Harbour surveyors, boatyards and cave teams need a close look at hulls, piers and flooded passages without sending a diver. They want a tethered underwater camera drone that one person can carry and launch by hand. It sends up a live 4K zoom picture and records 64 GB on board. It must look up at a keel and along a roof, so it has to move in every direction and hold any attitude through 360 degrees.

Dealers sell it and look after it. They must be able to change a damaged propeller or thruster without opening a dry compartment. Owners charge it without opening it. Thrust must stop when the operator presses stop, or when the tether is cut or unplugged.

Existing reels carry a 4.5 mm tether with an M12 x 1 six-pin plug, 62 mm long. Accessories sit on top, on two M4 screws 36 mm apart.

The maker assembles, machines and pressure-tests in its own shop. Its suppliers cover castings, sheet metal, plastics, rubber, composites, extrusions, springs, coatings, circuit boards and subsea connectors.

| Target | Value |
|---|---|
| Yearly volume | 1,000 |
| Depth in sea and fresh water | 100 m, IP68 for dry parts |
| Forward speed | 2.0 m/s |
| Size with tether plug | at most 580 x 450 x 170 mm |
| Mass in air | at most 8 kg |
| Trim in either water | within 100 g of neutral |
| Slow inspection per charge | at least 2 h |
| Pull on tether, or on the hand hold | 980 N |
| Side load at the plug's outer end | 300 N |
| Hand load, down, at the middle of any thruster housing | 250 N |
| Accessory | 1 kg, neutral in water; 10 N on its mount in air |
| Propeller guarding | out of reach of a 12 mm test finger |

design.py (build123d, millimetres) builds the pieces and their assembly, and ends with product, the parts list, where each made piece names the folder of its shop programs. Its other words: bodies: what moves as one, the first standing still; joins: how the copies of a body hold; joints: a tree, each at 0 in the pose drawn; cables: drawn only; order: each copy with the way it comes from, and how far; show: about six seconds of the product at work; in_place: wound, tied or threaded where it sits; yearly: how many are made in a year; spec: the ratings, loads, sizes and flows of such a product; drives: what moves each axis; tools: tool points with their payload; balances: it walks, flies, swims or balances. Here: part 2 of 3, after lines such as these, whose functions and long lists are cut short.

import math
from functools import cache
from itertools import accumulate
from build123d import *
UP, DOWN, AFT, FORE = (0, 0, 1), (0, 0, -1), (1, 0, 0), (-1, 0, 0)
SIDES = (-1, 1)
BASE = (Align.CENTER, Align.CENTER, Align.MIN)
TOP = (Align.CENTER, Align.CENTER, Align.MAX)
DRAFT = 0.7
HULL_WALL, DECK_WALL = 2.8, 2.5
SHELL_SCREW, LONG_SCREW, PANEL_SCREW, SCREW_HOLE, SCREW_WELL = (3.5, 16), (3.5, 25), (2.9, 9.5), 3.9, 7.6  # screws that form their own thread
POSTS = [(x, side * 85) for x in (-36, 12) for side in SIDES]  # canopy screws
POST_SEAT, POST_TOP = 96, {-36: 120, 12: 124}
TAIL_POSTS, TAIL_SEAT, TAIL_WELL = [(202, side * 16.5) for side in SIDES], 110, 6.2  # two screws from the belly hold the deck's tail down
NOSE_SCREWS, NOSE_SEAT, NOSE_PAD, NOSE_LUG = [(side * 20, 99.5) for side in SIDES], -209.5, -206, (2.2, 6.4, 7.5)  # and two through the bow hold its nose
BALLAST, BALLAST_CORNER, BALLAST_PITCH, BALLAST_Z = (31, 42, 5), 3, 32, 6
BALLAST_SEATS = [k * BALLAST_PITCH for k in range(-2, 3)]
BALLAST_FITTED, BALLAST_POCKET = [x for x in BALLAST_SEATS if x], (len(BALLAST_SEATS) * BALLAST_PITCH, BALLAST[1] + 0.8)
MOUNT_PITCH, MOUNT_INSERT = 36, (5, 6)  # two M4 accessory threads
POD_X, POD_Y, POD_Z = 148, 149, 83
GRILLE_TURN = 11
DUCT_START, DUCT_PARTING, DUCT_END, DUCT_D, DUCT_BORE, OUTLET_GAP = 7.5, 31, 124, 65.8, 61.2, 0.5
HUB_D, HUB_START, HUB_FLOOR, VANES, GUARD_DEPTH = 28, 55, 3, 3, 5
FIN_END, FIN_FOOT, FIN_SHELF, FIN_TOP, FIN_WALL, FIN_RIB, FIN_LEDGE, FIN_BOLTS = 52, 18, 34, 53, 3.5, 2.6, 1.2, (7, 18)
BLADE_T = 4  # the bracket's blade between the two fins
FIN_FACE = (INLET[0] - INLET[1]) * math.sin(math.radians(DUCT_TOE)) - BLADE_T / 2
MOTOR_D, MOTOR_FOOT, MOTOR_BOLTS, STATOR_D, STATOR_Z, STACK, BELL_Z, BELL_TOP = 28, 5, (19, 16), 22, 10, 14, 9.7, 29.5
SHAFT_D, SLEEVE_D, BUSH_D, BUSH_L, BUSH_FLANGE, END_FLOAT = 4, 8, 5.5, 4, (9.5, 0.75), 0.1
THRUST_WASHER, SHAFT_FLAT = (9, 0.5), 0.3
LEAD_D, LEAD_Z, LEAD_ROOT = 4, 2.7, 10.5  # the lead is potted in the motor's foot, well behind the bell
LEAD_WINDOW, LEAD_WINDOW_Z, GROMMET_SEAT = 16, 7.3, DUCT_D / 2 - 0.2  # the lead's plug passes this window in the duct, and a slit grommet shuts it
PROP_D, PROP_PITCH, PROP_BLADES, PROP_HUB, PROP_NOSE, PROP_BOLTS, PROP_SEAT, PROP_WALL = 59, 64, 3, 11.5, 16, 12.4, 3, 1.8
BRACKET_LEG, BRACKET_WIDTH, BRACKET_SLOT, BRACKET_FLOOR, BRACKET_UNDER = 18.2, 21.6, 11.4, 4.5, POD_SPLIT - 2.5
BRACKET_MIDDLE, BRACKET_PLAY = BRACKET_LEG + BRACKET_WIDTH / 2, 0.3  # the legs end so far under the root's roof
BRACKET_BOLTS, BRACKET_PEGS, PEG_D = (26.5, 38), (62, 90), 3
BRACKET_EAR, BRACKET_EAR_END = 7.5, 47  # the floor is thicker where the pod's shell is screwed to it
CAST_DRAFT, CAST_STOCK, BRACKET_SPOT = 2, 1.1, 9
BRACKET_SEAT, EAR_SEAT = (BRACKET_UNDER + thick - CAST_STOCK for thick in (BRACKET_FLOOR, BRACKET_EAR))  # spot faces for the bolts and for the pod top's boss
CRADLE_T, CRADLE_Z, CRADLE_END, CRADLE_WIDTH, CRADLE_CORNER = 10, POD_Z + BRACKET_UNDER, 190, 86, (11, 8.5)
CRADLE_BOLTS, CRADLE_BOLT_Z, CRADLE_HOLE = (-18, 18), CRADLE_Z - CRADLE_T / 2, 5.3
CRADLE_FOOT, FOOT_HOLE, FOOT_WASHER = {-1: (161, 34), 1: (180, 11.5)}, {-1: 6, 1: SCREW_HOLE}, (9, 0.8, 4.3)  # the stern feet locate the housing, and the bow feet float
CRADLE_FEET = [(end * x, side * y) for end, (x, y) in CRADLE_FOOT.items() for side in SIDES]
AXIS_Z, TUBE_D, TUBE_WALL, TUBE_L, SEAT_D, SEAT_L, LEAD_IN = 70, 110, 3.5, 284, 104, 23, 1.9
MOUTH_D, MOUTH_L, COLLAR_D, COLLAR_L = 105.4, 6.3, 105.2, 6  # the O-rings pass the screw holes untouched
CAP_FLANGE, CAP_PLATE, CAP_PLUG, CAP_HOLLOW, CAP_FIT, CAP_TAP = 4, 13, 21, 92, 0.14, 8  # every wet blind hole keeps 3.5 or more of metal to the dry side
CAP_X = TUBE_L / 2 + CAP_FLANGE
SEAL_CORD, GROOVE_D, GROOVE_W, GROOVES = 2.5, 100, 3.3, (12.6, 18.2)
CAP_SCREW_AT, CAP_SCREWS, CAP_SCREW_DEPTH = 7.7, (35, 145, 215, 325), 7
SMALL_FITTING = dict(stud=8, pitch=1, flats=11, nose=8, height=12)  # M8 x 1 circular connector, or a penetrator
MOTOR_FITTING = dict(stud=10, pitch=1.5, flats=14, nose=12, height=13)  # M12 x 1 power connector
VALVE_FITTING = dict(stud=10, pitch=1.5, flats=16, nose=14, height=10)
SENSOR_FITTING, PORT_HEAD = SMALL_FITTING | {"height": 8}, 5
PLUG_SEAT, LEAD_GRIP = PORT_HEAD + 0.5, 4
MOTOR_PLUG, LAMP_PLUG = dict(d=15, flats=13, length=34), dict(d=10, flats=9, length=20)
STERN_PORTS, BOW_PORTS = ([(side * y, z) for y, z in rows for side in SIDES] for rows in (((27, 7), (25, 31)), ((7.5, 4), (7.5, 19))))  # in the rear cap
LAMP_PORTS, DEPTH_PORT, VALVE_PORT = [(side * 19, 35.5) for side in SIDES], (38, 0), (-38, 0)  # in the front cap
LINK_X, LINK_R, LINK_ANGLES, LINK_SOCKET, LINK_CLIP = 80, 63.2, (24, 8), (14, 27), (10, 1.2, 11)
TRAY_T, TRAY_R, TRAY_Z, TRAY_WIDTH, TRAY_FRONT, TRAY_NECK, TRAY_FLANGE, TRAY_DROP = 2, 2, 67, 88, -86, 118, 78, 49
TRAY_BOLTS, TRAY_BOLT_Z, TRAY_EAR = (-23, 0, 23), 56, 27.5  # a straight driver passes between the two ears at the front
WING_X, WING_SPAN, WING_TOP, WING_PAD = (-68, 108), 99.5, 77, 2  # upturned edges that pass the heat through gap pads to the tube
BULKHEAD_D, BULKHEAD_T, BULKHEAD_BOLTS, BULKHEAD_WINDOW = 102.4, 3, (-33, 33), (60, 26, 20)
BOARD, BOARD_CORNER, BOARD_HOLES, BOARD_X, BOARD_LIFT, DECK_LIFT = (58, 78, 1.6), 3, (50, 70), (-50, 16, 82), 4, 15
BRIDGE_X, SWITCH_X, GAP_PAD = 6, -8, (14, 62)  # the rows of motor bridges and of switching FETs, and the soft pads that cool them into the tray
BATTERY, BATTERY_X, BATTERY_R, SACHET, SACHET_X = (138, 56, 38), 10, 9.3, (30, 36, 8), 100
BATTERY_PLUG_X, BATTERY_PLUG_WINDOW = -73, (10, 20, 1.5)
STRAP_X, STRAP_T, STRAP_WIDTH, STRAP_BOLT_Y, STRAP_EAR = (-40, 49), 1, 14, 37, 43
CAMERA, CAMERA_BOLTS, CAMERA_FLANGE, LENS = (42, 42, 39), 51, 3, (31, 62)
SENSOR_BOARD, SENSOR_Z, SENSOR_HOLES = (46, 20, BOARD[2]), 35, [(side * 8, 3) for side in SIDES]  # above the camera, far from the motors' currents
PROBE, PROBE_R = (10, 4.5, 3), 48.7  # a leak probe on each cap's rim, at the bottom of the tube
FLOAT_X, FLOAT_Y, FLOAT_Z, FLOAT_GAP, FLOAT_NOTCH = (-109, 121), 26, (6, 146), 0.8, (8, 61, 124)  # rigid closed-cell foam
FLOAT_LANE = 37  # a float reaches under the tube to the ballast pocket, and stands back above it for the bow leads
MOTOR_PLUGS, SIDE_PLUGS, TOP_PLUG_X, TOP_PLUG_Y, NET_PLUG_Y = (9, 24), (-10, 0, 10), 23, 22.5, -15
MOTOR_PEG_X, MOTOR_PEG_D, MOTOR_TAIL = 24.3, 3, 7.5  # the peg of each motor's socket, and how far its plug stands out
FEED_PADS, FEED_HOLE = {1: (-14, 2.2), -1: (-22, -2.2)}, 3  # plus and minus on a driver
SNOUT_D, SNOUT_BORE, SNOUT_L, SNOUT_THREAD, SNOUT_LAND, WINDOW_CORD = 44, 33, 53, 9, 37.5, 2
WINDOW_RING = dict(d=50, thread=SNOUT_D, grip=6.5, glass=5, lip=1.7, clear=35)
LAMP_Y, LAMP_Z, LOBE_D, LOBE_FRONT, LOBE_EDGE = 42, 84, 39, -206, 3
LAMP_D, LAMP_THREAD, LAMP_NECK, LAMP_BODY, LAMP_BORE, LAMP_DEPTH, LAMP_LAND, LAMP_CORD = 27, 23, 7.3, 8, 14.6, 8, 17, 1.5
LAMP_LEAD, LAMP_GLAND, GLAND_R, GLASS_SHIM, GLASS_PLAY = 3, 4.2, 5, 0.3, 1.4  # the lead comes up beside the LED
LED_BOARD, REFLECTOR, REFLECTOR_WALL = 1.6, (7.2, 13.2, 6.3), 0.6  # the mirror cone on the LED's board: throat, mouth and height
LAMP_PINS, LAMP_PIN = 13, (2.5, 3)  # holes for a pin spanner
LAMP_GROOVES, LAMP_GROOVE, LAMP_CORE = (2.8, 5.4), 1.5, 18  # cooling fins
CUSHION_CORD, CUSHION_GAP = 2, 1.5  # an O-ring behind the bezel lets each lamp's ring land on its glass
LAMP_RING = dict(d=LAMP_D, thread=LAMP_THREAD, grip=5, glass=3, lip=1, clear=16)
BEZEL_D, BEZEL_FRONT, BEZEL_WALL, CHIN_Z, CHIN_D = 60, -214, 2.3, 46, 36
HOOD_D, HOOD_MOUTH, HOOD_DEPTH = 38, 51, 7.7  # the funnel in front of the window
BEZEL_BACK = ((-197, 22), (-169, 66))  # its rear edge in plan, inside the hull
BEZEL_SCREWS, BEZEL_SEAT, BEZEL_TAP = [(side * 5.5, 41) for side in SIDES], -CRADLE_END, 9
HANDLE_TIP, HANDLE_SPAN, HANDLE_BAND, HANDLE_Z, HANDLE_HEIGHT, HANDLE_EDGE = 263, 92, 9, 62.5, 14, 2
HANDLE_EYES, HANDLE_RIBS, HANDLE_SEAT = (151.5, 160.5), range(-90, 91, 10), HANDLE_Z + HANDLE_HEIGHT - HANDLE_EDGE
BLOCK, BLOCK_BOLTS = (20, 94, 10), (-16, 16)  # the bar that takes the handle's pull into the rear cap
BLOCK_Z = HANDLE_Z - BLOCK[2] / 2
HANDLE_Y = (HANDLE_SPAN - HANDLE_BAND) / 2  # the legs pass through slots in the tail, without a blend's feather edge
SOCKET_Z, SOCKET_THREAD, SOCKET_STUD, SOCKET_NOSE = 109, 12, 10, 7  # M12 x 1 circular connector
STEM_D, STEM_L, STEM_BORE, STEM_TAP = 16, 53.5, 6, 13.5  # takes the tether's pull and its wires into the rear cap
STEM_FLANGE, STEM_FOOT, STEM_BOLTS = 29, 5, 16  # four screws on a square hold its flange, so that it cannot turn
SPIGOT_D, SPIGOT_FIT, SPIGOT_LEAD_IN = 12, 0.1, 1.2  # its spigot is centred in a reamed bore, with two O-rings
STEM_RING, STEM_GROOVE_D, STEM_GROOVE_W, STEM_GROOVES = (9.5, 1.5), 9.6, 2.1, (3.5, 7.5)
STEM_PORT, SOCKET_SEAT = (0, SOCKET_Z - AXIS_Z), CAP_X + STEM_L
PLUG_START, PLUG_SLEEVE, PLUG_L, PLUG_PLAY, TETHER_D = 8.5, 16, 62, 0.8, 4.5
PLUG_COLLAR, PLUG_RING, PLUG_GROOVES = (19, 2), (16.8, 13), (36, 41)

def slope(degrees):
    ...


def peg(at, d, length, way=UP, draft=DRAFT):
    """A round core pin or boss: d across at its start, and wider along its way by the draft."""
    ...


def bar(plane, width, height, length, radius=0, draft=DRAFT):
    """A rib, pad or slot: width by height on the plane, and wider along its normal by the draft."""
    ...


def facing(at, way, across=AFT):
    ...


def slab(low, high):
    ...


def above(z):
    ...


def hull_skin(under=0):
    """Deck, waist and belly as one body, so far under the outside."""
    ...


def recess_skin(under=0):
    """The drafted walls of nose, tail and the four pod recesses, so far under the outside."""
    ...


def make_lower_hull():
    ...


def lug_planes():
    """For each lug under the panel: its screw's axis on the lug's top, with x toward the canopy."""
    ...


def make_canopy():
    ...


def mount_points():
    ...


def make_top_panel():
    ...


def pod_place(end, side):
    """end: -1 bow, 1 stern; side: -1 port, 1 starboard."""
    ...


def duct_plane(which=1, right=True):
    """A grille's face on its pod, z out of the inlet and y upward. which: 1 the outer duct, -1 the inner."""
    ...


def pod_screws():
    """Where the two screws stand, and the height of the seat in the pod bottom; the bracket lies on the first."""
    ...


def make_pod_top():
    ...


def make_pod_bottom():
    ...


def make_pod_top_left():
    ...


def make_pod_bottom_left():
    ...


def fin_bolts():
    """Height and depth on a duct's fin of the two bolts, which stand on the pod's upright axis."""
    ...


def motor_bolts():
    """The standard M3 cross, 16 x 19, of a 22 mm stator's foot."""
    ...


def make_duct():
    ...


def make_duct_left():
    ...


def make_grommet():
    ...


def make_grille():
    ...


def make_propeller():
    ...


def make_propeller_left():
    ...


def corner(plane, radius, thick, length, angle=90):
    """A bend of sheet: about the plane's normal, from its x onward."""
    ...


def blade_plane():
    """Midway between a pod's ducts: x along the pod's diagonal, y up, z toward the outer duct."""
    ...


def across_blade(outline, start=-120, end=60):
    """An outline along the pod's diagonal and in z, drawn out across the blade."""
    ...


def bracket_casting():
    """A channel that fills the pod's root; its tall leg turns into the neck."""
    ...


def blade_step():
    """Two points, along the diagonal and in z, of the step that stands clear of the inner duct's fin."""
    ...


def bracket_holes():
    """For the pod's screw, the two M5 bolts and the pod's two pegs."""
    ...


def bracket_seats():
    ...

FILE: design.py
@cache
def make_pod_bracket():
    """The casting, milled on its underside and on both faces of the blade, spot-faced and drilled."""
    (low, high), blade = blade_step(), blade_plane()
    with BuildPart() as bracket:
        add(bracket_casting())
        add(above(BRACKET_UNDER), mode=Mode.INTERSECT)
        add(bar(blade.offset(BLADE_T / 2), 200, 200, 10, draft=0), mode=Mode.SUBTRACT)
        add(across_blade([low, high, (-30, high[1]), (-30, low[1])], -20, -BLADE_T / 2), mode=Mode.SUBTRACT)
        add([peg(seat, BRACKET_SPOT, 3, UP, 0) for seat in bracket_seats()], mode=Mode.SUBTRACT)
        add([peg((x, y, BRACKET_UNDER), d, BRACKET_EAR, UP, 0) for x, y, d in bracket_holes()], mode=Mode.SUBTRACT)
        add([peg(blade.from_local_coords((0, z, -BLADE_T / 2)), 3.3, BLADE_T, blade.z_dir, 0) for z in FIN_BOLTS], mode=Mode.SUBTRACT)
    return bracket.part


def make_pod_bracket_left():
    with BuildPart() as bracket:
        add(make_pod_bracket())
        mirror(about=Plane.XZ, mode=Mode.REPLACE)
    return bracket.part


def cradle_outline():
    """Half a cradle, from the cap outward. Both cradles are drawn as at the stern."""
    half, (along, across) = CRADLE_WIDTH / 2, CRADLE_CORNER
    return [(CAP_X, half), (CRADLE_END - along, half), (CRADLE_END, half - across)]


def bracket_bolts():
    """Tapped M5 in a cradle."""
    return [(POD_X + BRACKET_MIDDLE, side * y) for side in SIDES for y in BRACKET_BOLTS]


def cradle(end):
    """A plate that is bolted edge-on to a cap, and carries two pods."""
    edge, (x, y) = cradle_outline(), CRADLE_FOOT[end]
    with BuildPart() as plate:
        with BuildSketch(Plane.XY.offset(CRADLE_Z)):
            Polygon(*((x, -y) for x, y in edge), *edge[::-1], align=None)
            with Locations(*bracket_bolts()):
                Circle(5 / 2, mode=Mode.SUBTRACT)
            with Locations((x, -y), (x, y)):
                Circle(FOOT_HOLE[end] / 2, mode=Mode.SUBTRACT)
        extrude(amount=-CRADLE_T)
        add([peg((CAP_X, y, CRADLE_BOLT_Z), CRADLE_HOLE, CRADLE_END - CAP_X, AFT, 0) for y in CRADLE_BOLTS], mode=Mode.SUBTRACT)
        if end < 0:  # tapped M3 for the bezel
            add([peg((CRADLE_END, y, z), 3, BEZEL_TAP, FORE, 0) for y, z in BEZEL_SCREWS], mode=Mode.SUBTRACT)
    return plate.part


def make_front_cradle():
    return cradle(-1)


def make_rear_cradle():
    return cradle(1)


def handle_band(width, start, height):
    """A drafted U of that width along the handle's middle line, with round ends."""
    centre = HANDLE_TIP - HANDLE_SPAN / 2
    with BuildPart() as band:
        with BuildSketch(Plane.XY.offset(HANDLE_Z)):
            with BuildLine():
                bow = CenterArc((centre, 0), HANDLE_Y, -90, 180)
                Line((start, -HANDLE_Y), bow @ 0)
                Line(bow @ 1, (start, HANDLE_Y))
                offset(amount=width / 2)
            make_face()
        extrude(amount=height, taper=DRAFT)
    return band.part


def handle_groove():
    """The coring of the band, less the ribs that tie its two walls together round the bow."""
    centre = Pos(HANDLE_TIP - HANDLE_SPAN / 2, 0, HANDLE_Z)
    ribs = [centre * Rot(0, 0, angle) * bar(facing((HANDLE_Y, 0, 0), UP), HANDLE_BAND, 1.8, HANDLE_HEIGHT) for angle in HANDLE_RIBS]
    return list((handle_band(2.6, HANDLE_EYES[-1] + 7, HANDLE_HEIGHT - 3) - ribs).solids())


def handle_bolts():
    return [(x, side * HANDLE_Y) for side in SIDES for x in HANDLE_EYES]


def handle_holes():
    return [peg((x, y, HANDLE_Z), 4.4, HANDLE_SEAT - HANDLE_Z, UP, -0.5) for x, y in handle_bolts()]


def make_handle():
    with BuildPart() as handle:
        add(handle_band(HANDLE_BAND, HANDLE_EYES[0], HANDLE_HEIGHT))
        fillet(handle.edges().group_by(Axis.Z)[-1], HANDLE_EDGE)
        add(slab((CAP_X, -HANDLE_SPAN, HANDLE_SEAT), (HANDLE_EYES[-1] + 4.5, HANDLE_SPAN, HANDLE_Z + HANDLE_HEIGHT)), mode=Mode.SUBTRACT)
        add(handle_groove(), mode=Mode.SUBTRACT)
        add(handle_holes(), mode=Mode.SUBTRACT)
    return handle.part


def make_handle_block():
    """Two clearance holes along x, and four tapped M4 upright."""
    length, _, height = BLOCK
    with BuildPart() as block:
        with Locations((CAP_X + length / 2, 0, BLOCK_Z)):
            Box(*BLOCK)
        add([peg((CAP_X, y, BLOCK_Z), 4.5, length, AFT, 0) for y in BLOCK_BOLTS], mode=Mode.SUBTRACT)
        add([peg((x, y, HANDLE_Z), 4, height, DOWN, 0) for x, y in handle_bolts()], mode=Mode.SUBTRACT)
    return block.part


def bezel_lobes():
    """The four round parts of the bezel: y, z, diameter at the back, x of the front."""
    return [(0, AXIS_Z, BEZEL_D, BEZEL_FRONT), (0, CHIN_Z, CHIN_D, BEZEL_FRONT), *((side * LAMP_Y, LAMP_Z, LOBE_D, LOBE_FRONT) for side in SIDES)]


def behind_bezel(more=0):
    """All that lies aft of the bezel's rear edge."""
    (x0, y0), (x1, y1) = BEZEL_BACK
    edge = [(x0 + more, y0), (x1 + more, y1), (x1 + more, 90), (-150, 90)]
    return Solid.extrude(Face(Wire.make_polygon([(x, y, 10) for x, y in edge] + [(x, -y, 10) for x, y in edge[::-1]])), (0, 0, 115))


def bezel_body(under=0):
    with BuildPart() as body:
        for y, z, d, front in bezel_lobes():
            lobe = peg((-165, y, z), d - 2 * under, -165 - front - under, FORE, -0.6)
            add(lobe.fillet(LOBE_EDGE - under * 0.9, [lobe.edges().filter_by(GeomType.CIRCLE).sort_by(Axis.X)[0]]))
    return body.part


def bezel_room():
    with BuildPart() as room:
        add(bezel_body(BEZEL_WALL))
        add([bar(facing((-165, side * LAMP_Y * 0.6, AXIS_Z + (LAMP_Z - AXIS_Z) * 0.6), FORE, (0, side * LAMP_Y, LAMP_Z - AXIS_Z)), 16, 15, -165 - LOBE_FRONT - BEZEL_WALL, draft=-0.6) for side in SIDES])
        add(behind_bezel())
        add(Solid.make_cone(HOOD_D / 2 + 1.5, HOOD_MOUTH / 2 + 1.6, HOOD_DEPTH - 1.9, Plane((BEZEL_FRONT + HOOD_DEPTH, 0, AXIS_Z), z_dir=FORE)), mode=Mode.SUBTRACT)
        add([peg((BEZEL_SEAT, y, z), 6.2, BEZEL_SEAT - BEZEL_FRONT, FORE) for y, z in BEZEL_SCREWS], mode=Mode.SUBTRACT)
    return room.part


def bezel_holes():
    lamps = [peg((LOBE_FRONT + BEZEL_WALL, side * LAMP_Y, LAMP_Z), LAMP_THREAD + 0.4, BEZEL_WALL, FORE, 0) for side in SIDES]
    screws = [peg((BEZEL_SEAT, y, z), 3.3, BEZEL_SEAT - BEZEL_FRONT, FORE, 0.5) for y, z in BEZEL_SCREWS]
    hood = turned([(0, 0), (HOOD_MOUTH / 2, 0), (HOOD_D / 2, 1.7 - HOOD_DEPTH), (HOOD_D / 2, -HOOD_DEPTH), (0, -HOOD_DEPTH)])
    return [Plane((BEZEL_FRONT, 0, AXIS_Z), z_dir=FORE) * hood, *lamps, *screws]


def make_nose_bezel():
    with BuildPart() as bezel:
        add(bezel_body())
        add(bezel_room(), mode=Mode.SUBTRACT)
        add(bezel_holes(), mode=Mode.SUBTRACT)
    return bezel.part


def float_outside():
    """A starboard float before its hollows: the hull's inside between two drafted ends."""
    (front, rear), (bottom, top) = FLOAT_X, FLOAT_Z
    with BuildPart() as outside:
        add(hull_skin(HULL_WALL + FLOAT_GAP))
        add(recess_skin(HULL_WALL + FLOAT_GAP), mode=Mode.INTERSECT)
        add(bar(facing(((front + rear) / 2, FLOAT_Y, (top + bottom) / 2), (0, 1, 0)), rear - front, top - bottom, 90, draft=-1.5), mode=Mode.INTERSECT)
    return outside.part


def float_hollow():
    """The float's seat on the pressure tube, the lane for the bow leads, and the notch for a lug of the canopy."""
    length, reach, low = FLOAT_NOTCH
    lane = slab((-CAP_X, 0, AXIS_Z), (CAP_X, FLOAT_LANE, AXIS_Z + TUBE_D))
    return peg((-CAP_X, 0, AXIS_Z), TUBE_D + 0.4, 2 * CAP_X, AFT, 0) + lane + bar(facing((FLOAT_X[1], reach, low + 10), (0, -1, 0)), 2 * length, 20, reach - 20, draft=2)


def float_grooves():
    """Upright grooves that pass the canopy's posts."""
    return [bar(facing((x, y - 8, 70), (0, 1, 0)), 15, 170, 40, draft=2) for x, y in POSTS if y > 0]


@cache
def make_float():
    with BuildPart() as block:
        add(float_outside())
        add(float_hollow(), mode=Mode.SUBTRACT)
        add(float_grooves(), mode=Mode.SUBTRACT)
    return block.part


def make_float_left():
    with BuildPart() as block:
        add(make_float())
        mirror(about=Plane.XZ, mode=Mode.REPLACE)
    return block.part


def make_ballast_plate():
    length, width, thick = BALLAST
    with BuildPart() as plate:
        with BuildSketch():
            RectangleRounded(length, width, BALLAST_CORNER)
        extrude(amount=thick)
        with Locations((0, 0, thick)):
            CounterSinkHole(3.4 / 2, 6.8 / 2, counter_sink_angle=90)
    return plate.part


# ---------------------------------------------------------------- pressure housing


def turned(profile):
    """A profile of radius and height, revolved about z."""
    with BuildPart() as piece:
        with BuildSketch(Plane.XZ):
            Polygon(*profile, align=None)
        revolve(axis=Axis.Z)
    return piece.part


def radial_ways():
    return [Vector(math.cos(a), math.sin(a)) for a in map(math.radians, CAP_SCREWS)]


def seat_profile():
    """The bore at each end of the tube, by radius and depth: the mouth, a lead-in of 20 degrees and the O-rings' seat."""
    mouth, seat = MOUTH_D / 2, SEAT_D / 2
    return [(mouth + 0.3, 0), (mouth, 0.3), (mouth, MOUTH_L), (seat, MOUTH_L + LEAD_IN), (seat, SEAT_L)]


def make_pressure_tube():
    outer, inner, end = TUBE_D / 2, TUBE_D / 2 - TUBE_WALL, TUBE_L / 2
    mouth = [(outer, end - 0.4), (outer - 0.4, end), *((r, end - depth) for r, depth in seat_profile()), (inner, end - SEAT_L - 1)]
    with BuildPart() as tube:
        add(turned([*mouth, *((r, -z) for r, z in mouth[::-1])]))
        add([peg(way * (inner - 1) + Vector(0, 0, side * (CAP_X - CAP_SCREW_AT)), 3.3, 6, way, 0) for side in SIDES for way in radial_ways()], mode=Mode.SUBTRACT)
    return tube.part


def plug_profile():
    """A cap from the rim of its face inward, round the plug with its two O-ring grooves, to the floor. Its face is z = 0 and the sea is above."""
    flange, plug, groove, tip = TUBE_D / 2, (SEAT_D - CAP_FIT) / 2, GROOVE_D / 2, -CAP_FLANGE - CAP_PLUG
    profile = [(flange - 0.5, 0), (flange, -0.5), (flange, -CAP_FLANGE), (COLLAR_D / 2, -CAP_FLANGE), (COLLAR_D / 2, -CAP_FLANGE - COLLAR_L), (plug, -CAP_FLANGE - COLLAR_L)]
    for at in GROOVES:
        profile += [(plug, -at), (groove, -at), (groove, -at - GROOVE_W), (plug, -at - GROOVE_W)]
    return [*profile, (plug, tip + 1.2), (plug - 0.5, tip), (CAP_HOLLOW / 2 + 0.5, tip), (CAP_HOLLOW / 2, tip + 0.5), (CAP_HOLLOW / 2, -CAP_PLATE)]


def cap_holes():
    """What both caps have: two M5 for the cradle and four radial M3 for the tube, outside the seals."""
    radial = [peg(way * (COLLAR_D / 2 - CAP_SCREW_DEPTH) + Vector(0, 0, -CAP_SCREW_AT), 3, CAP_SCREW_DEPTH + 1, way, 0) for way in radial_ways()]
    return radial + [peg((y, CRADLE_BOLT_Z - AXIS_Z, 0), 5, CAP_TAP, DOWN, 0) for y in CRADLE_BOLTS]


def cap_ports(end):
    """The tapped holes through a cap, by their thread and its pitch."""
    small, large = ((fitting["stud"], fitting["pitch"]) for fitting in (SMALL_FITTING, MOTOR_FITTING))
    return {small: BOW_PORTS, large: STERN_PORTS} if end > 0 else {small: [*LAMP_PORTS, DEPTH_PORT], large: [VALVE_PORT]}


def port_holes(end):
    return [peg((x, y, 0), size, CAP_PLATE, DOWN, 0) for (size, _), ports in cap_ports(end).items() for x, y in ports]


def camera_bolts():
    return [(i * CAMERA_BOLTS / 2, j * CAMERA_BOLTS / 2) for i in SIDES for j in SIDES]


def sensor_pillars():
    return [(x, SENSOR_Z + y) for x, y in SENSOR_HOLES]


def nose_profile(thread, land, bore, top, cord):
    """The end of a snout or lamp, from the bore outward: a land for the glass, a step for its O-ring, the thread's chamfer."""
    step = top - 0.75 * cord
    return [(bore / 2, top), (land / 2, top), (land / 2, step), (thread / 2 - 0.6, step), (thread / 2, step - 0.6)]


def make_front_cap():
    with BuildPart() as cap:
        add(turned([*nose_profile(SNOUT_D, SNOUT_LAND, SNOUT_BORE, SNOUT_L, WINDOW_CORD), (SNOUT_D / 2, 0), *plug_profile(), (SNOUT_BORE / 2, -CAP_PLATE)]))
        add(cap_holes() + port_holes(-1), mode=Mode.SUBTRACT)
        add([peg((x, y, -CAP_PLATE), 3, CAP_TAP, UP, 0) for x, y in camera_bolts() + sensor_pillars()], mode=Mode.SUBTRACT)
    return cap.part


def stem_bolts(x=0, y=0):
    return [(x + i * STEM_BOLTS / 2, y + j * STEM_BOLTS / 2) for i in SIDES for j in SIDES]


def stem_bore():
    """Reamed, with a lead-in of 30 degrees for the O-rings."""
    r = SPIGOT_D / 2
    return Pos(*STEM_PORT) * turned([(0, 0), (r + SPIGOT_LEAD_IN * slope(30), 0), (r, -SPIGOT_LEAD_IN), (r, -CAP_PLATE), (0, -CAP_PLATE)])


def make_rear_cap():
    with BuildPart() as cap:
        add(turned([(0, 0), *plug_profile(), (0, -CAP_PLATE)]))
        add(cap_holes() + port_holes(1), mode=Mode.SUBTRACT)
        add([peg((y, TRAY_BOLT_Z - AXIS_Z, -CAP_PLATE), 3, CAP_TAP, UP, 0) for y in TRAY_BOLTS], mode=Mode.SUBTRACT)
        add([peg((y, BLOCK_Z - AXIS_Z, 0), 4, CAP_TAP, DOWN, 0) for y in BLOCK_BOLTS], mode=Mode.SUBTRACT)
        add([stem_bore(), *(peg((x, y, 0), 3, CAP_TAP + 0.5, DOWN, 0) for x, y in stem_bolts(*STEM_PORT))], mode=Mode.SUBTRACT)
    return cap.part


def make_tether_stem():
    """z = 0 bears on the rear cap; its head is tapped M12 x 1 for the socket."""
    spigot, flange = (SPIGOT_D - SPIGOT_FIT) / 2, STEM_FLANGE / 2
    with BuildPart() as stem:
        add(turned([(0, -CAP_PLATE), (spigot - 0.6, -CAP_PLATE), (spigot, 1 - CAP_PLATE), (spigot, 0), (flange, 0), (flange, STEM_FOOT),
                    (STEM_D / 2, STEM_FOOT), (STEM_D / 2, STEM_L), (0, STEM_L)]))
        add([Pos(0, 0, -depth - STEM_GROOVE_W) * make_disc(SPIGOT_D, STEM_GROOVE_W, STEM_GROOVE_D) for depth in STEM_GROOVES], mode=Mode.SUBTRACT)
        add([peg((0, 0, STEM_L), STEM_BORE, STEM_L + CAP_PLATE, DOWN, 0), peg((0, 0, STEM_L), SOCKET_THREAD, STEM_TAP, DOWN, 0)], mode=Mode.SUBTRACT)
        add([peg((x, y, 0), 3.3, STEM_FOOT, UP, 0) for x, y in stem_bolts()], mode=Mode.SUBTRACT)
    return stem.part


def glass_ring(d, thread, grip, glass, lip, clear):
    """A knurled ring that screws down on a glass and its shim; z = 0 is the glass's seat."""
    under, run_out = glass + GLASS_SHIM, thread / 2 - 0.5
    top = under + lip
    return turned([(clear / 2, under), (clear / 2, top - 0.5), (clear / 2 + 0.5, top), (d / 2 - 0.5, top), (d / 2, top - 0.5), (d / 2, -grip), (thread / 2, -grip), (thread / 2, -0.5), (run_out, -0.5), (run_out, under)])


def make_window_ring():
    return glass_ring(**WINDOW_RING)


def make_lamp_ring():
    return glass_ring(**LAMP_RING)


def make_lamp_body():
    """z = 0 is the bezel's inner face; the shoulder presses its cushion against it."""
    floor, fin_gap = LAMP_NECK - LAMP_DEPTH, make_disc(LAMP_D + 1, LAMP_GROOVE, LAMP_CORE)
    with BuildPart() as body:
        add(turned([*nose_profile(LAMP_THREAD, LAMP_LAND, LAMP_BORE, LAMP_NECK, LAMP_CORD), (LAMP_THREAD / 2, 1.5), (LAMP_THREAD / 2 - 0.8, 1.5), (LAMP_THREAD / 2 - 0.8, 0),
                    (LAMP_THREAD / 2, 0), (LAMP_THREAD / 2, -CUSHION_GAP), (LAMP_D / 2, -CUSHION_GAP), (LAMP_D / 2, -LAMP_BODY), (0, -LAMP_BODY), (0, floor), (LAMP_BORE / 2, floor)]))
        add(peg((GLAND_R, 0, floor), LAMP_GLAND, LAMP_BODY, DOWN, 0), mode=Mode.SUBTRACT)
        add([peg((0, side * LAMP_PINS / 2, -LAMP_BODY), *LAMP_PIN, UP, 0) for side in SIDES], mode=Mode.SUBTRACT)
        with Locations(*((0, 0, -depth - LAMP_GROOVE) for depth in LAMP_GROOVES)):
            add(fin_gap, mode=Mode.SUBTRACT)
    return body.part


def board_holes(x=0):
    return [(x + i * BOARD_HOLES[0] / 2, j * BOARD_HOLES[1] / 2) for i in SIDES for j in SIDES]


def strap_bolts():
    return [(x, side * STRAP_BOLT_Y) for x in STRAP_X for side in SIDES]


def tray_outline():
    """Half the tray between its two flanges; it narrows to enter the rear cap."""
    front, rear, half, neck = TRAY_FRONT + TRAY_T + TRAY_R, CAP_X - CAP_PLATE - TRAY_T - TRAY_R, TRAY_WIDTH / 2, TRAY_FLANGE / 2
    wing = [(WING_X[0], half), *((x, WING_SPAN / 2 - TRAY_T - TRAY_R) for x in WING_X), (WING_X[1], half)]
    return [(front, neck), (front + 2, neck), (front + 2, half), *wing, (TRAY_NECK - 4, half), (TRAY_NECK + 2, neck + 1), (rear - 2, neck), (rear, neck)]


def tray_flanges():
    """For each flange: its way along x, where its bend starts, its span in y, its holes and their size."""
    edge, half = tray_outline(), TRAY_FLANGE / 2
    ears = [(-1, edge[0][0], sorted((side * TRAY_EAR, side * half)), [y], 4.2) for side, y in zip(SIDES, BULKHEAD_BOLTS)]
    return [*ears, (1, edge[-1][0], (-half, half), TRAY_BOLTS, 3.4)]

def make_tray():
    edge, knee = tray_outline(), TRAY_Z - TRAY_T - TRAY_R
    with BuildPart() as tray:
        with BuildSketch(Plane.XY.offset(TRAY_Z)):
            Polygon(*((x, -y) for x, y in edge), *edge[::-1], align=None)
            with Locations(*(hole for x in BOARD_X for hole in board_holes(x)), *strap_bolts()):
                Circle(4.2 / 2, mode=Mode.SUBTRACT)
            with Locations((BATTERY_PLUG_X, 0)):
                RectangleRounded(*BATTERY_PLUG_WINDOW, mode=Mode.SUBTRACT)
        extrude(amount=-TRAY_T)
        for way, x, (low, high), bolts, d in tray_flanges():
            add(corner(facing((x, low if way > 0 else high, knee), (0, way, 0), UP), TRAY_R, TRAY_T, high - low))
            with BuildSketch(Plane.YZ.offset(x + way * TRAY_R)):
                with Locations((low, TRAY_DROP)):
                    Rectangle(high - low, knee - TRAY_DROP, align=Align.MIN)
                with Locations(*((y, TRAY_BOLT_Z) for y in bolts)):
                    Circle(d / 2, mode=Mode.SUBTRACT)
            extrude(amount=way * TRAY_T)
        length, heel = WING_X[1] - WING_X[0], TRAY_Z + TRAY_R
        for side, x in zip(SIDES, WING_X[::-1]):
            add(corner(facing((x, side * (WING_SPAN / 2 - TRAY_T - TRAY_R), heel), (side, 0, 0), DOWN), TRAY_R, TRAY_T, length))
            with Locations((sum(WING_X) / 2, side * (WING_SPAN - TRAY_T) / 2, heel)):
                Box(length, TRAY_T, WING_TOP - heel, align=BASE)
    return tray.part


def make_bulkhead():
    """Carries the tray's free end in the tube."""
    length, width, height = BULKHEAD_WINDOW
    with BuildPart() as disc:
        with BuildSketch():
            Circle(BULKHEAD_D / 2)
            with Locations((0, height)):
                SlotOverall(length, width, mode=Mode.SUBTRACT)
            with Locations(*((y, TRAY_BOLT_Z - AXIS_Z) for y in BULKHEAD_BOLTS)):
                Circle(3.4 / 2, mode=Mode.SUBTRACT)
        extrude(amount=BULKHEAD_T)
    return disc.part


def make_battery_strap():
    """z = 0 is the tray's underside."""
    _, width, height = BATTERY
    side, belly, ear = width / 2 + STRAP_T / 2, -height - STRAP_T / 2, -STRAP_T / 2
    with BuildPart() as strap:
        with BuildSketch(Plane.YZ):
            with BuildLine() as middle:
                Polyline((-STRAP_EAR, ear), (-side, ear), (-side, belly), (side, belly), (side, ear), (STRAP_EAR, ear))
                bends = middle.vertices().filter_by(lambda v: abs(v.X) < STRAP_EAR - 1).group_by(Axis.Y)
                fillet(bends[0], BATTERY_R + STRAP_T / 2)
                fillet(middle.vertices().filter_by(lambda v: abs(v.X) < STRAP_EAR - 1).group_by(Axis.Y)[-1], 1.5 * STRAP_T)
            trace(line_width=STRAP_T)
        extrude(amount=STRAP_WIDTH / 2, both=True)
        with Locations(*((0, way * STRAP_BOLT_Y) for way in SIDES)):
            Cylinder(3.4 / 2, STRAP_T, align=TOP, mode=Mode.SUBTRACT)
    return strap.part


def bare_board(sizes, holes):
    length, width, thick = sizes
    with BuildPart() as board:
        with BuildSketch():
            RectangleRounded(length, width, BOARD_CORNER)
            with Locations(*holes):
                Circle(3.2 / 2, mode=Mode.SUBTRACT)
        extrude(amount=thick)
    return board.part


def make_board():
    """The driver, power and controller boards share outline and holes."""
    return bare_board(BOARD, board_holes())


def make_sensor_board():
    return bare_board(SENSOR_BOARD, SENSOR_HOLES)


make_power_board = make_controller_board = make_board


def make_driver_board():
    with BuildPart() as board:
        add(make_board())
        with Locations(*((MOTOR_PEG_X, side * y) for side in SIDES for y in MOTOR_PLUGS)):
            Cylinder(MOTOR_PEG_D / 2, BOARD[2], align=BASE, mode=Mode.SUBTRACT)
        with Locations(*FEED_PADS.values()):
            Cylinder(FEED_HOLE / 2, BOARD[2], align=BASE, mode=Mode.SUBTRACT)
    return board.part


# ---------------------------------------------------------------- bought units


def make_motor_base():
    with BuildPart() as base:
        Cylinder(MOTOR_D / 2 - 0.5, MOTOR_FOOT, align=BASE)
        Cylinder(SLEEVE_D / 2, STATOR_Z + STACK, align=BASE)
        Cylinder(BUSH_D / 2, STATOR_Z + STACK, align=BASE, mode=Mode.SUBTRACT)
        with Locations(*motor_bolts()):
            Cylinder(1.5, MOTOR_FOOT, align=BASE, mode=Mode.SUBTRACT)
        add(peg((0, LEAD_ROOT, LEAD_Z), LEAD_D, MOTOR_D / 2, (0, 1, 0), 0), mode=Mode.SUBTRACT)
    return base.part


def make_motor_stator():
    """Twelve wound teeth, potted in epoxy."""
    with BuildPart() as stator:
        with BuildSketch(Plane.XY.offset(STATOR_Z)):
            Circle(STATOR_D / 2)
            with PolarLocations(STATOR_D / 2, 12, 15):
                Rectangle(4, 1.2, mode=Mode.SUBTRACT)
            Circle(SLEEVE_D / 2, mode=Mode.SUBTRACT)
        extrude(amount=STACK)
        with BuildSketch(Plane.XY.offset(STATOR_Z - 2)):
            with PolarLocations(8.1, 12):
                RectangleRounded(4.2, 2.9, 0.9)
        extrude(amount=STACK + 4)
    return stator.part


def make_motor_rotor():
    """The bell with fourteen magnets, and its shaft with a flat for the thrust washer."""
    bush_top, clip = STATOR_Z + STACK + BUSH_FLANGE[1] + END_FLOAT, -BUSH_FLANGE[1] - END_FLOAT - THRUST_WASHER[1]
    shaft, lid = SHAFT_D / 2 - 0.02, BELL_TOP - 3
    with BuildPart() as rotor:
        add(turned([(0, clip - 2), (shaft, clip - 2), (shaft, clip - 0.65), (1.6, clip - 0.65), (1.6, clip), (shaft, clip), (shaft, bush_top), (4, bush_top), (4, lid),
                    (MOTOR_D / 2 - 1.2, lid), (MOTOR_D / 2 - 1.2, BELL_Z), (MOTOR_D / 2, BELL_Z), (MOTOR_D / 2, BELL_TOP), (0, BELL_TOP)]))
        add(slab((SHAFT_D / 2 - SHAFT_FLAT, -SHAFT_D, clip - 2), (SHAFT_D, SHAFT_D, clip + THRUST_WASHER[1])), mode=Mode.SUBTRACT)
        with BuildSketch(Plane.XY.offset(STATOR_Z)):
            with PolarLocations(STATOR_D / 2 + 1.2, 14):
                Rectangle(1.6, 4)
        extrude(amount=STACK)
        with Locations(*((side * PROP_BOLTS / 2, 0, BELL_TOP) for side in SIDES)):
            Cylinder(1.25, 3, align=TOP, mode=Mode.SUBTRACT)
    return rotor.part


def make_motor_bush():
    flange, thick = BUSH_FLANGE
    return turned([(SHAFT_D / 2 + 0.01, thick), (flange / 2, thick), (flange / 2, 0), (BUSH_D / 2, 0), (BUSH_D / 2, thick - BUSH_L), (SHAFT_D / 2 + 0.01, thick - BUSH_L)])


def make_motor_washer():
    """Lapped; it turns with the shaft and carries the forward thrust onto the bush's flange."""
    d, thick = THRUST_WASHER
    with BuildPart() as washer:
        with BuildSketch():
            Circle(d / 2)
            Circle(SHAFT_D / 2, mode=Mode.SUBTRACT)
            with Locations((SHAFT_D / 2 - SHAFT_FLAT + 0.02, 0)):
                Rectangle(1, SHAFT_D, align=(Align.MIN, Align.CENTER))
        extrude(amount=thick)
    return washer.part


def make_motor_clip():
    with BuildPart() as clip:
        with BuildSketch():
            Circle(3.5)
            Circle(1.6, mode=Mode.SUBTRACT)
            Polygon((0, -1.3), (4, -1.7), (4, 1.7), (0, 1.3), align=None, mode=Mode.SUBTRACT)
        extrude(amount=0.6)
    return clip.part


def make_disc(d, thick, bore=0):
    return turned([(bore / 2, 0), (d / 2, 0), (d / 2, thick), (bore / 2, thick)])


def make_o_ring(bore, cord):
    with BuildPart() as ring:
        Torus((bore + cord) / 2, cord / 2)
    return ring.part


def make_port_fitting(stud, pitch, flats, nose, height, bore=0):
    """A bulkhead socket, a penetrator, the depth sensor or the relief valve, with an O-ring let into its hexagon."""
    with BuildPart() as fitting:
        with BuildSketch():
            RegularPolygon(flats / 2, 6, major_radius=False, rotation=30)
        extrude(amount=PORT_HEAD)
        Cylinder(nose / 2, height, align=BASE)
        Cylinder(stud / 2, CAP_PLATE, align=TOP)
        if bore:
            Cylinder(bore / 2, 2 * max(height, CAP_PLATE), mode=Mode.SUBTRACT)
    return fitting.part


def make_lead_plug(lead, fitting, d, flats, length):
    """A coupling nut with spanner flats, and the body that is moulded onto the lead."""
    r, nose, nut, body = fitting["nose"] / 2, fitting["height"] - PLUG_SEAT, 0.9 * d, d / 2 - 1
    with BuildPart() as plug:
        add(turned([(r, 0), (d / 2, 0), (d / 2, nut), (body, nut), (body, length - 5), (lead / 2 + 1, length), (lead / 2, length),
                    (lead / 2, length - LEAD_GRIP), (0, length - LEAD_GRIP), (0, nose), (r, nose)]))
        add([slab((-d, y, nose + 0.5), (d, y + d, nut)) for y in (flats / 2, -flats / 2 - d)], mode=Mode.SUBTRACT)
    return plug.part


def make_link_socket():
    """The socket on a penetrator's lead; z = 0 is the mouth of its plug."""
    (d, length), lead, r, nose = LINK_SOCKET, LEAD_D / 2, MOTOR_FITTING["nose"] / 2, MOTOR_FITTING["height"] - PLUG_SEAT
    return turned([(0, nose), (r, nose), (r, -0.5), (d / 2, -0.5), (d / 2, 7 - length), (lead + 1, -length), (lead, -length), (lead, LEAD_GRIP - length), (0, LEAD_GRIP - length)])


def make_link_clip():
    """It opens toward x, and its foot lies on the tube."""
    (length, wall, mouth), d = LINK_CLIP, LINK_SOCKET[0]
    with BuildPart() as clip:
        with BuildSketch():
            Circle(d / 2 + wall - 0.2)
            Rectangle(d, mouth, align=(Align.MAX, Align.CENTER))
            with Locations((-LINK_R, 0)):
                Circle(TUBE_D / 2, mode=Mode.SUBTRACT)
            Circle(d / 2, mode=Mode.SUBTRACT)
            Rectangle(d, mouth, align=(Align.MIN, Align.CENTER), mode=Mode.SUBTRACT)
        extrude(amount=-length)
    return clip.part


def make_camera():
    """z = 0 is the flange's face on the cap; the lens points up."""
    width, height, length = CAMERA
    with BuildPart() as camera:
        with BuildSketch():
            RectangleRounded(CAMERA_BOLTS + 8, CAMERA_BOLTS + 8, 4)
            with Locations(*camera_bolts()):
                Circle(3.3 / 2, mode=Mode.SUBTRACT)
        extrude(amount=-CAMERA_FLANGE)
        with BuildSketch():
            RectangleRounded(width, height, 4)
        extrude(amount=-length)
        add(turned([(0, 0), (LENS[0] / 2, 0), (LENS[0] / 2, LENS[1]), (LENS[0] / 2 - 2, LENS[1]), (LENS[0] / 2 - 5, LENS[1] - 2), (0, LENS[1] - 1)]))
    return camera.part


def make_lamp_potting():
    """z = 0 is the back of the lamp body; the resin fills its hole up to the LED's board."""
    top = LAMP_BODY + LAMP_NECK - LAMP_DEPTH
    return turned([(LAMP_LEAD / 2, -1.5), (LAMP_GLAND / 2, 0), (LAMP_GLAND / 2, top), (LAMP_LEAD / 2, top)])


def make_lamp_led():
    """The lead's two wires come up through the notch to the pads on top."""
    with BuildPart() as led:
        with BuildSketch():
            Circle(LAMP_BORE / 2 - 0.15)
            with Locations((GLAND_R + 2, 0)):
                SlotCenterToCenter(4, LAMP_GLAND, mode=Mode.SUBTRACT)
        extrude(amount=LED_BOARD)
        Box(5, 5, 2.4, align=BASE)
        with Locations((0, 0, 2.4)):
            Sphere(2.3, 0, align=BASE)
    return led.part


def make_lamp_reflector():
    """z = 0 stands on the LED's board; the lead's wires lie behind the cone."""
    throat, mouth, height = REFLECTOR
    return turned([(throat / 2, 0), (throat / 2 + 2 * REFLECTOR_WALL, 0), (mouth / 2 + REFLECTOR_WALL, height), (mouth / 2, height)])


def make_battery():
    length, width, height = BATTERY
    with BuildPart() as pack:
        with BuildSketch(Plane.YZ):
            RectangleRounded(width, height, BATTERY_R)
        extrude(amount=length / 2, both=True)
    return pack.part


def make_block(length, width, height):
    with BuildPart() as block:
        Box(length, width, height, align=BASE)
    return block.part


def make_module(chip, sockets):
    """A bought board in the common outline, with its main chip and its sockets."""
    with BuildPart() as module:
        add(make_board())
        with Locations((0, 0, BOARD[2])):
            Box(*chip, align=BASE)
            with Locations(*sockets):
                Box(6, 12, 6, align=BASE)
    return module.part


def make_socket():
    """z = 0 is its seat on the stem, with an O-ring let into it; the plug comes from above."""
    r, flange, top = SOCKET_THREAD / 2, STEM_D / 2, PLUG_START + SOCKET_NOSE
    with BuildPart() as socket:
        add(turned([(0, -SOCKET_STUD), (r, -SOCKET_STUD), (r, 0), (flange, 0), (flange, 5.5), (flange - 0.7, 6.2), (r, 6.2), (r, top), (0, top)]))
        add([slab((-STEM_D, y, 1.5), (STEM_D, y + 2, top)) for y in (flange - 1, -flange - 1)], mode=Mode.SUBTRACT)
    return socket.part


def make_plug():
    """A ribbed coupling ring whose sleeve reaches through the tail to the socket, the moulded body and the strain relief."""
    r, lead, sleeve, body = SOCKET_THREAD / 2, TETHER_D / 2, STEM_D / 2, 7.4
    (collar, rim), (ring, ribbed) = PLUG_COLLAR, PLUG_RING
    start = PLUG_SLEEVE + rim
    with BuildPart() as plug:
        add(turned([(r, 0), (sleeve, 0), (sleeve, PLUG_SLEEVE), (collar / 2, PLUG_SLEEVE), (collar / 2, start - 0.7), (ring / 2, start), (ring / 2, start + ribbed), (body, start + ribbed + 1),
                    (body, PLUG_L - 11), (body + 0.4, PLUG_L - 10), (body + 0.4, PLUG_L - 6), (lead + 1.5, PLUG_L), (lead, PLUG_L), (lead, PLUG_L - 6), (0, PLUG_L - 6), (0, SOCKET_NOSE), (r, SOCKET_NOSE)]))
        with Locations((0, 0, start + 2)), PolarLocations(ring / 2 + 0.2, 18):
            Cylinder(0.7, ribbed, align=BASE, mode=Mode.SUBTRACT)
        with Locations(*((0, 0, z) for z in PLUG_GROOVES)):
            Torus(body, 0.7, mode=Mode.SUBTRACT)
    return plug.part


def make_hexagon(flats, height, bore):
    with BuildPart() as nut:
        with BuildSketch():
            RegularPolygon(flats / 2, 6, major_radius=False)
            Circle(bore / 2, mode=Mode.SUBTRACT)
        extrude(amount=height)
    return nut.part


def make_lock_nut():
    with BuildPart() as nut:
        add(make_hexagon(5.5, 2.4, 3))
        add(turned([(1.5, 2.4), (2.6, 2.4), (2.2, 4), (1.5, 4)]))
    return nut.part


def make_clinch_nut(m, shank, body, height):
    return turned([(m / 2, -0.9), (shank / 2, -0.9), (shank / 2, 0), (body / 2, 0), (body / 2, height), (m / 2, height)])


def make_insert(m, length):
    return turned([(m / 2, 0), (m / 2, -length), (m / 2 + 0.5, -length), (m / 2 + 0.5, 0)])


def make_pillar():
    with BuildPart() as pillar:
        with BuildSketch():
            RegularPolygon(5.5 / 2, 6, major_radius=False)
        extrude(amount=DECK_LIFT)
        Cylinder(1.5, 6, align=TOP)
        with Locations((0, 0, DECK_LIFT)):
            Cylinder(1.5, 6, align=TOP, mode=Mode.SUBTRACT)
    return pillar.part


def socket_screw(m, length, head, key, depth):
    """head: its outline from the shank outward and up."""
    top = head[-1][1]
    with BuildPart() as screw:
        add(turned([(0, -length), (0.39 * m, -length), (m / 2, 0.12 * m - length), *head, (0, top)]))
        with BuildSketch(Plane.XY.offset(top)):
            RegularPolygon(key / 2, 6, major_radius=False)
        extrude(amount=-depth, mode=Mode.SUBTRACT)
    return screw.part


def make_cap_screw(m, length):
    r, key = {2.5: (2.25, 2), 3: (2.75, 2.5), 4: (3.5, 3), 5: (4.25, 4)}[m]
    return socket_screw(m, length, [(m / 2, 0), (r, 0), (r, 0.9 * m), (0.9 * r, m)], key, 0.55 * m)


def make_button_screw(m, length):
    r = 0.95 * m
    return socket_screw(m, length, [(m / 2, 0), (r, 0), (r, 0.08 * m), (0.91 * r, 0.22 * m), (0.68 * r, 0.43 * m), (0.42 * r, 0.55 * m)], {3: 2, 4: 2.5}[m], 0.33 * m)


def make_sunk_screw(m, length):
    return socket_screw(m, length, [(m / 2, -0.62 * m), (1.12 * m, 0)], 2, 1.3)


def make_tapping_screw(d, length):
    r = 0.95 * d
    with BuildPart() as screw:
        add(turned([(0, -length), (0.1 * d, -length), (d / 2, 0.8 * d - length), (d / 2, 0), (r, 0), (r, 0.48 * d), (0.65 * r, 0.83 * d), (0, 0.83 * d)]))
        with BuildSketch(Plane.XY.offset(0.83 * d)):
            Rectangle(d, 0.22 * d)
            Rectangle(0.22 * d, d)
        extrude(amount=-0.45 * d, mode=Mode.SUBTRACT)
    return screw.part


# ---------------------------------------------------------------- places


def at(point, way=UP, across=None):
    return Plane(point, x_dir=across, z_dir=way).location


def on_board(x, z):
    return [Pos(*hole, z) for hole in board_holes(x)]


def on_tube(x, r, degrees):
    """A point over the tube, so many degrees from upright toward starboard."""
    return Vector(x, r * math.sin(math.radians(degrees)), AXIS_Z + r * math.cos(math.radians(degrees)))


def fin_seat(duct, hand, y, z):
    """Where a head or nut bears on a duct's fin, pointing away from the bracket."""
    return duct * at((hand * (FIN_FACE - FIN_WALL + (-z - DUCT_PARTING - 3) * slope(0.5)), y, z), (-hand, 0, 0), (0, 1, 0))


PODS = ((1, -1), (-1, 1), (1, 1), (-1, -1))  # port stern, starboard bow, starboard stern, port bow
POD_PLACES, HANDS = [pod_place(*pod) for pod in PODS], [-end * side for end, side in PODS]
DUCTS = [place * duct_plane(which, hand > 0).location for place, hand in zip(POD_PLACES, HANDS) for which in (1, -1)]
MOTORS = [duct * Pos(0, 0, -HUB_START) for duct in DUCTS]
FRONT_CAP, REAR_CAP = (at((end * CAP_X, 0, AXIS_Z), (end, 0, 0), (0, end, 0)) for end in SIDES)
CAPS, CRADLES = (FRONT_CAP, REAR_CAP), (Rot(0, 0, 180), Location())
WINDOW = FRONT_CAP * Pos(0, 0, SNOUT_L)
LAMPS = [at((LOBE_FRONT + BEZEL_WALL, side * LAMP_Y, LAMP_Z), FORE, UP) for side in SIDES]
LINKS = [at(on_tube(LINK_X, LINK_R, side * angle), FORE, on_tube(0, 1, side * angle) - Vector(0, 0, AXIS_Z)) for angle in LINK_ANGLES for side in SIDES]
STEM, SENSORS = REAR_CAP * Pos(*STEM_PORT), FRONT_CAP * Pos(0, SENSOR_Z, -CAP_PLATE - DECK_LIFT) * Rot(0, 180, 0)
LOWER_DECK = TRAY_Z + BOARD_LIFT
UPPER_DECK = LOWER_DECK + BOARD[2] + DECK_LIFT
TRAY_UNDER, FLIP = TRAY_Z - TRAY_T, Rot(180, 0, 0)

if __name__ == "__main__":
    grille, grommet, bush, potting = make_grille(), make_grommet(), make_motor_bush(), make_lamp_potting()
    motor_base, stator, rotor, washer, clip = make_motor_base(), make_motor_stator(), make_motor_rotor(), make_motor_washer(), make_motor_clip()
    pod_top_left, pod_bottom_left, bracket_left = make_pod_top_left(), make_pod_bottom_left(), make_pod_bracket_left()
    duct_left, propeller_left = make_duct_left(), make_propeller_left()
    m25x6, m3x6, m3x8, m3x12, m3x16, m4x20, m4x25, m5x12, m5x50 = (make_cap_screw(*size) for size in ((2.5, 6), (3, 6), (3, 8), (3, 12), (3, 16), (4, 20), (4, 25), (5, 12), (5, 50)))
    button_m3x8, button_m3x30, sunk_m3x10 = make_button_screw(3, 8), make_button_screw(3, 30), make_sunk_screw(3, 10)
    panel_screw, shell_screw, long_screw = (make_tapping_screw(*size) for size in (PANEL_SCREW, SHELL_SCREW, LONG_SCREW))
    lock_nut, clinch_m3, foot_washer, probe = make_lock_nut(), make_clinch_nut(3, 4.2, 6.3, 1.5), make_disc(*FOOT_WASHER), make_block(*PROBE)
    insert_m3, insert_m4, standoff, pillar = make_insert(3, 6), make_insert(4, MOUNT_INSERT[1]), make_disc(4.2, 6, 3), make_pillar()
    cap_seal, lamp_seal, cushion = make_o_ring(GROOVE_D, SEAL_CORD), make_o_ring(LAMP_LAND, LAMP_CORD), make_o_ring(LAMP_THREAD, CUSHION_CORD)
    stem_seal, reflector = make_o_ring(*STEM_RING), make_lamp_reflector()
    motor_socket, lamp_socket, penetrator = make_port_fitting(**MOTOR_FITTING), make_port_fitting(**SMALL_FITTING), make_port_fitting(**SMALL_FITTING, bore=LEAD_D)
    motor_plug, lamp_plug = make_lead_plug(LEAD_D, MOTOR_FITTING, **MOTOR_PLUG), make_lead_plug(LAMP_LEAD, SMALL_FITTING, **LAMP_PLUG)
    link_socket, link_clip, ballast = make_link_socket(), make_link_clip(), make_ballast_plate()
    lamp_shim, wing_pad = make_disc(LAMP_THREAD - GLASS_PLAY, GLASS_SHIM, LAMP_RING["clear"]), make_block(WING_X[1] - WING_X[0], WING_PAD, WING_TOP - TRAY_Z - TRAY_R)
    lamp_body, lamp_ring, lamp_glass, led = make_lamp_body(), make_lamp_ring(), make_disc(LAMP_THREAD - GLASS_PLAY, LAMP_RING["glass"]), make_lamp_led()
    strap, driver, pad = make_battery_strap(), make_driver_board(), make_block(*GAP_PAD, BOARD_LIFT)
    video = make_module((17, 17, 6), [(-TOP_PLUG_X, 0), (TOP_PLUG_X, 0), (TOP_PLUG_X, NET_PLUG_Y), (SIDE_PLUGS[2], BOARD[1] / 2 - 8)])
    modem = make_module((14, 14, 3), [(TOP_PLUG_X, 0), (-TOP_PLUG_X, NET_PLUG_Y), (0, 8 - BOARD[1] / 2)])
    assembly = Compound(children=[
        Location() * make_lower_hull(),  # Lower hull-1
        Location() * make_canopy(),  # Canopy-1
        Location() * make_top_panel(),  # Top panel-1
        Location() * make_nose_bezel(),  # Nose bezel-1
        Location() * make_handle(),  # Handle-1
        *[Pos(point) * insert_m4 for point in mount_points()],  # Mount insert
        *[lug.location * Pos(0, 0, -2.4) * FLIP * panel_screw for lug in lug_planes()],  # Panel screw
        *[Pos(x, y, POST_SEAT - 2.5) * FLIP * shell_screw for x, y in POSTS],  # Canopy screw
        *[Pos(x, y, TAIL_SEAT - 2.5) * FLIP * panel_screw for x, y in TAIL_POSTS],  # Tail screw
        *[at((NOSE_SEAT, y, z), FORE) * panel_screw for y, z in NOSE_SCREWS],  # Nose screw
        *[Pos(x, 0, BALLAST_Z) * FLIP * ballast for x in BALLAST_FITTED],  # Ballast plate
        *[Pos(x, 0, BALLAST_Z) * FLIP * insert_m3 for x in BALLAST_SEATS],  # Ballast insert
        *[Pos(x, 0, BALLAST_Z - BALLAST[2]) * FLIP * sunk_m3x10 for x in BALLAST_FITTED],  # Ballast screw
        # pods
        *[place * make_pod_top() for place in POD_PLACES[:2]],  # Pod top
        *[place * pod_top_left for place in POD_PLACES[2:]],  # Pod top left
        *[place * make_pod_bottom() for place in POD_PLACES[:2]],  # Pod bottom
        *[place * pod_bottom_left for place in POD_PLACES[2:]],  # Pod bottom left
        *[place * make_pod_bracket() for place in POD_PLACES[:2]],  # Pod bracket
        *[place * bracket_left for place in POD_PLACES[2:]],  # Pod bracket left
        *[place * Pos(x, hand * y, z - 2.2) * FLIP * long_screw for place, hand in zip(POD_PLACES, HANDS) for x, y, z in pod_screws()],  # Pod screw
        *[place * Pos(x, y, POD_Z + BRACKET_SEAT) * m5x12 for place in CRADLES for x, y in bracket_bolts()],  # Bracket bolt
        *[duct * make_duct() for duct in DUCTS[:4]],  # Duct
        *[duct * duct_left for duct in DUCTS[4:]],  # Duct left
        *[duct * Rot(0, 0, HANDS[k // 2] * GRILLE_TURN) * grille for k, duct in enumerate(DUCTS)],  # Grille
        *[motor * at((0, GROMMET_SEAT, LEAD_WINDOW_Z), (0, 1, 0), UP) * grommet for motor in MOTORS],  # Grommet
        *[fin_seat(duct, hand, *bolt) * m3x16 for duct, hand in zip(DUCTS[::2], HANDS) for bolt in fin_bolts()],  # Fin bolt
        *[fin_seat(duct, hand, *bolt) * lock_nut for duct, hand in zip(DUCTS[1::2], HANDS) for bolt in fin_bolts()],  # Fin nut
        # thrusters
        *[motor * motor_base for motor in MOTORS],  # Motor base
        *[motor * stator for motor in MOTORS],  # Motor stator
        *[motor * seat * bush for motor in MOTORS for seat in (FLIP, Pos(0, 0, STATOR_Z + STACK))],  # Motor bush
        *[motor * rotor for motor in MOTORS],  # Motor rotor
        *[motor * Pos(0, 0, -BUSH_FLANGE[1] - END_FLOAT - THRUST_WASHER[1]) * washer for motor in MOTORS],  # Motor washer
        *[motor * Pos(0, 0, -BUSH_FLANGE[1] - END_FLOAT - THRUST_WASHER[1] - 0.62) * clip for motor in MOTORS],  # Motor clip
        *[motor * Pos(x, y, -HUB_FLOOR) * FLIP * m3x8 for motor in MOTORS for x, y in motor_bolts()],  # Motor screw
        *[motor * Pos(0, 0, BELL_TOP) * make_propeller() for motor in MOTORS[:4]],  # Propeller
        *[motor * Pos(0, 0, BELL_TOP) * propeller_left for motor in MOTORS[4:]],  # Propeller left
        *[motor * Pos(side * PROP_BOLTS / 2, 0, BELL_TOP + PROP_SEAT) * m25x6 for motor in MOTORS for side in SIDES],  # Propeller screw
        # pressure housing
        at((0, 0, AXIS_Z), AFT, (0, 1, 0)) * make_pressure_tube(),  # Pressure tube-1
        FRONT_CAP * make_front_cap(),  # Front cap-1
        REAR_CAP * make_rear_cap(),  # Rear cap-1
        *[cap * Pos(0, 0, -depth - GROOVE_W / 2) * cap_seal for cap in CAPS for depth in GROOVES],  # Cap O-ring
        *[cap * at(way * TUBE_D / 2 - Vector(0, 0, CAP_SCREW_AT), way) * button_m3x8 for cap in CAPS for way in radial_ways()],  # Cap screw
        WINDOW * make_disc(SNOUT_D - GLASS_PLAY, WINDOW_RING["glass"]),  # Window-1
        WINDOW * Pos(0, 0, WINDOW_RING["glass"]) * make_disc(SNOUT_D - GLASS_PLAY, GLASS_SHIM, WINDOW_RING["clear"]),  # Window shim-1
        WINDOW * Pos(0, 0, -0.375 * WINDOW_CORD) * make_o_ring(SNOUT_LAND, WINDOW_CORD),  # Window O-ring-1
        WINDOW * make_window_ring(),  # Window ring-1
        FRONT_CAP * Pos(0, 0, -CAP_PLATE) * make_camera(),  # Camera-1
        *[FRONT_CAP * Pos(x, y, -CAP_PLATE - CAMERA_FLANGE) * FLIP * m3x8 for x, y in camera_bolts()],  # Camera screw
        SENSORS * make_sensor_board(),  # Sensor board-1
        *[FRONT_CAP * Pos(x, y, -CAP_PLATE) * FLIP * pillar for x, y in sensor_pillars()],  # Sensor pillar
        *[SENSORS * Pos(x, y, BOARD[2]) * m3x6 for x, y in SENSOR_HOLES],  # Sensor screw
        *[cap * Pos(0, -PROBE_R, -CAP_FLANGE - CAP_PLUG) * FLIP * probe for cap in CAPS],  # Leak probe
        *[REAR_CAP * Pos(*port) * motor_socket for port in STERN_PORTS],  # Motor socket
        *[REAR_CAP * Pos(*port) * penetrator for port in BOW_PORTS],  # Penetrator
        *[link * link_socket for link in LINKS],  # Link socket
        *[link * Pos(0, 0, -5) * link_clip for link in LINKS],  # Link clip
        *[FRONT_CAP * Pos(*port) * lamp_socket for port in LAMP_PORTS],  # Lamp socket
        *[REAR_CAP * Pos(*port, PLUG_SEAT) * motor_plug for port in STERN_PORTS],  # Motor plug
        *[link * motor_plug for link in LINKS],  # Motor plug
        *[FRONT_CAP * Pos(*port, PLUG_SEAT) * lamp_plug for port in LAMP_PORTS],  # Lamp plug
        FRONT_CAP * Pos(*DEPTH_PORT) * make_port_fitting(**SENSOR_FITTING),  # Depth sensor-1
        FRONT_CAP * Pos(*VALVE_PORT) * make_port_fitting(**VALVE_FITTING),  # Relief valve-1
        Location() * make_float(),  # Float-1
        Location() * make_float_left(),  # Float left-1
        # cradles
        CRADLES[0] * make_front_cradle(),  # Front cradle-1
        CRADLES[1] * make_rear_cradle(),  # Rear cradle-1
        *[cap * Pos(y, CRADLE_BOLT_Z - AXIS_Z, CRADLE_END - CAP_X) * m5x50 for cap in CAPS for y in CRADLE_BOLTS],  # Cradle bolt
        *[Pos(x, y, CRADLE_Z) * foot_washer for x, y in CRADLE_FEET if x < 0],  # Cradle washer
        *[Pos(x, y, CRADLE_Z + FOOT_WASHER[1] * (x < 0)) * long_screw for x, y in CRADLE_FEET],  # Cradle screw
        Location() * make_handle_block(),  # Handle block-1
        *[at((CAP_X + BLOCK[0], y, BLOCK_Z), AFT) * m4x25 for y in BLOCK_BOLTS],  # Block bolt
        *[Pos(x, y, HANDLE_SEAT) * m4x20 for x, y in handle_bolts()],  # Handle bolt
        *[at((BEZEL_FRONT, y, z), FORE) * button_m3x30 for y, z in BEZEL_SCREWS],  # Bezel screw
        # lamps
        *[lamp * lamp_body for lamp in LAMPS],  # Lamp body
        *[lamp * Pos(GLAND_R, 0, -LAMP_BODY) * potting for lamp in LAMPS],  # Lamp potting
        *[lamp * Pos(0, 0, -CUSHION_GAP / 2) * cushion for lamp in LAMPS],  # Lamp cushion
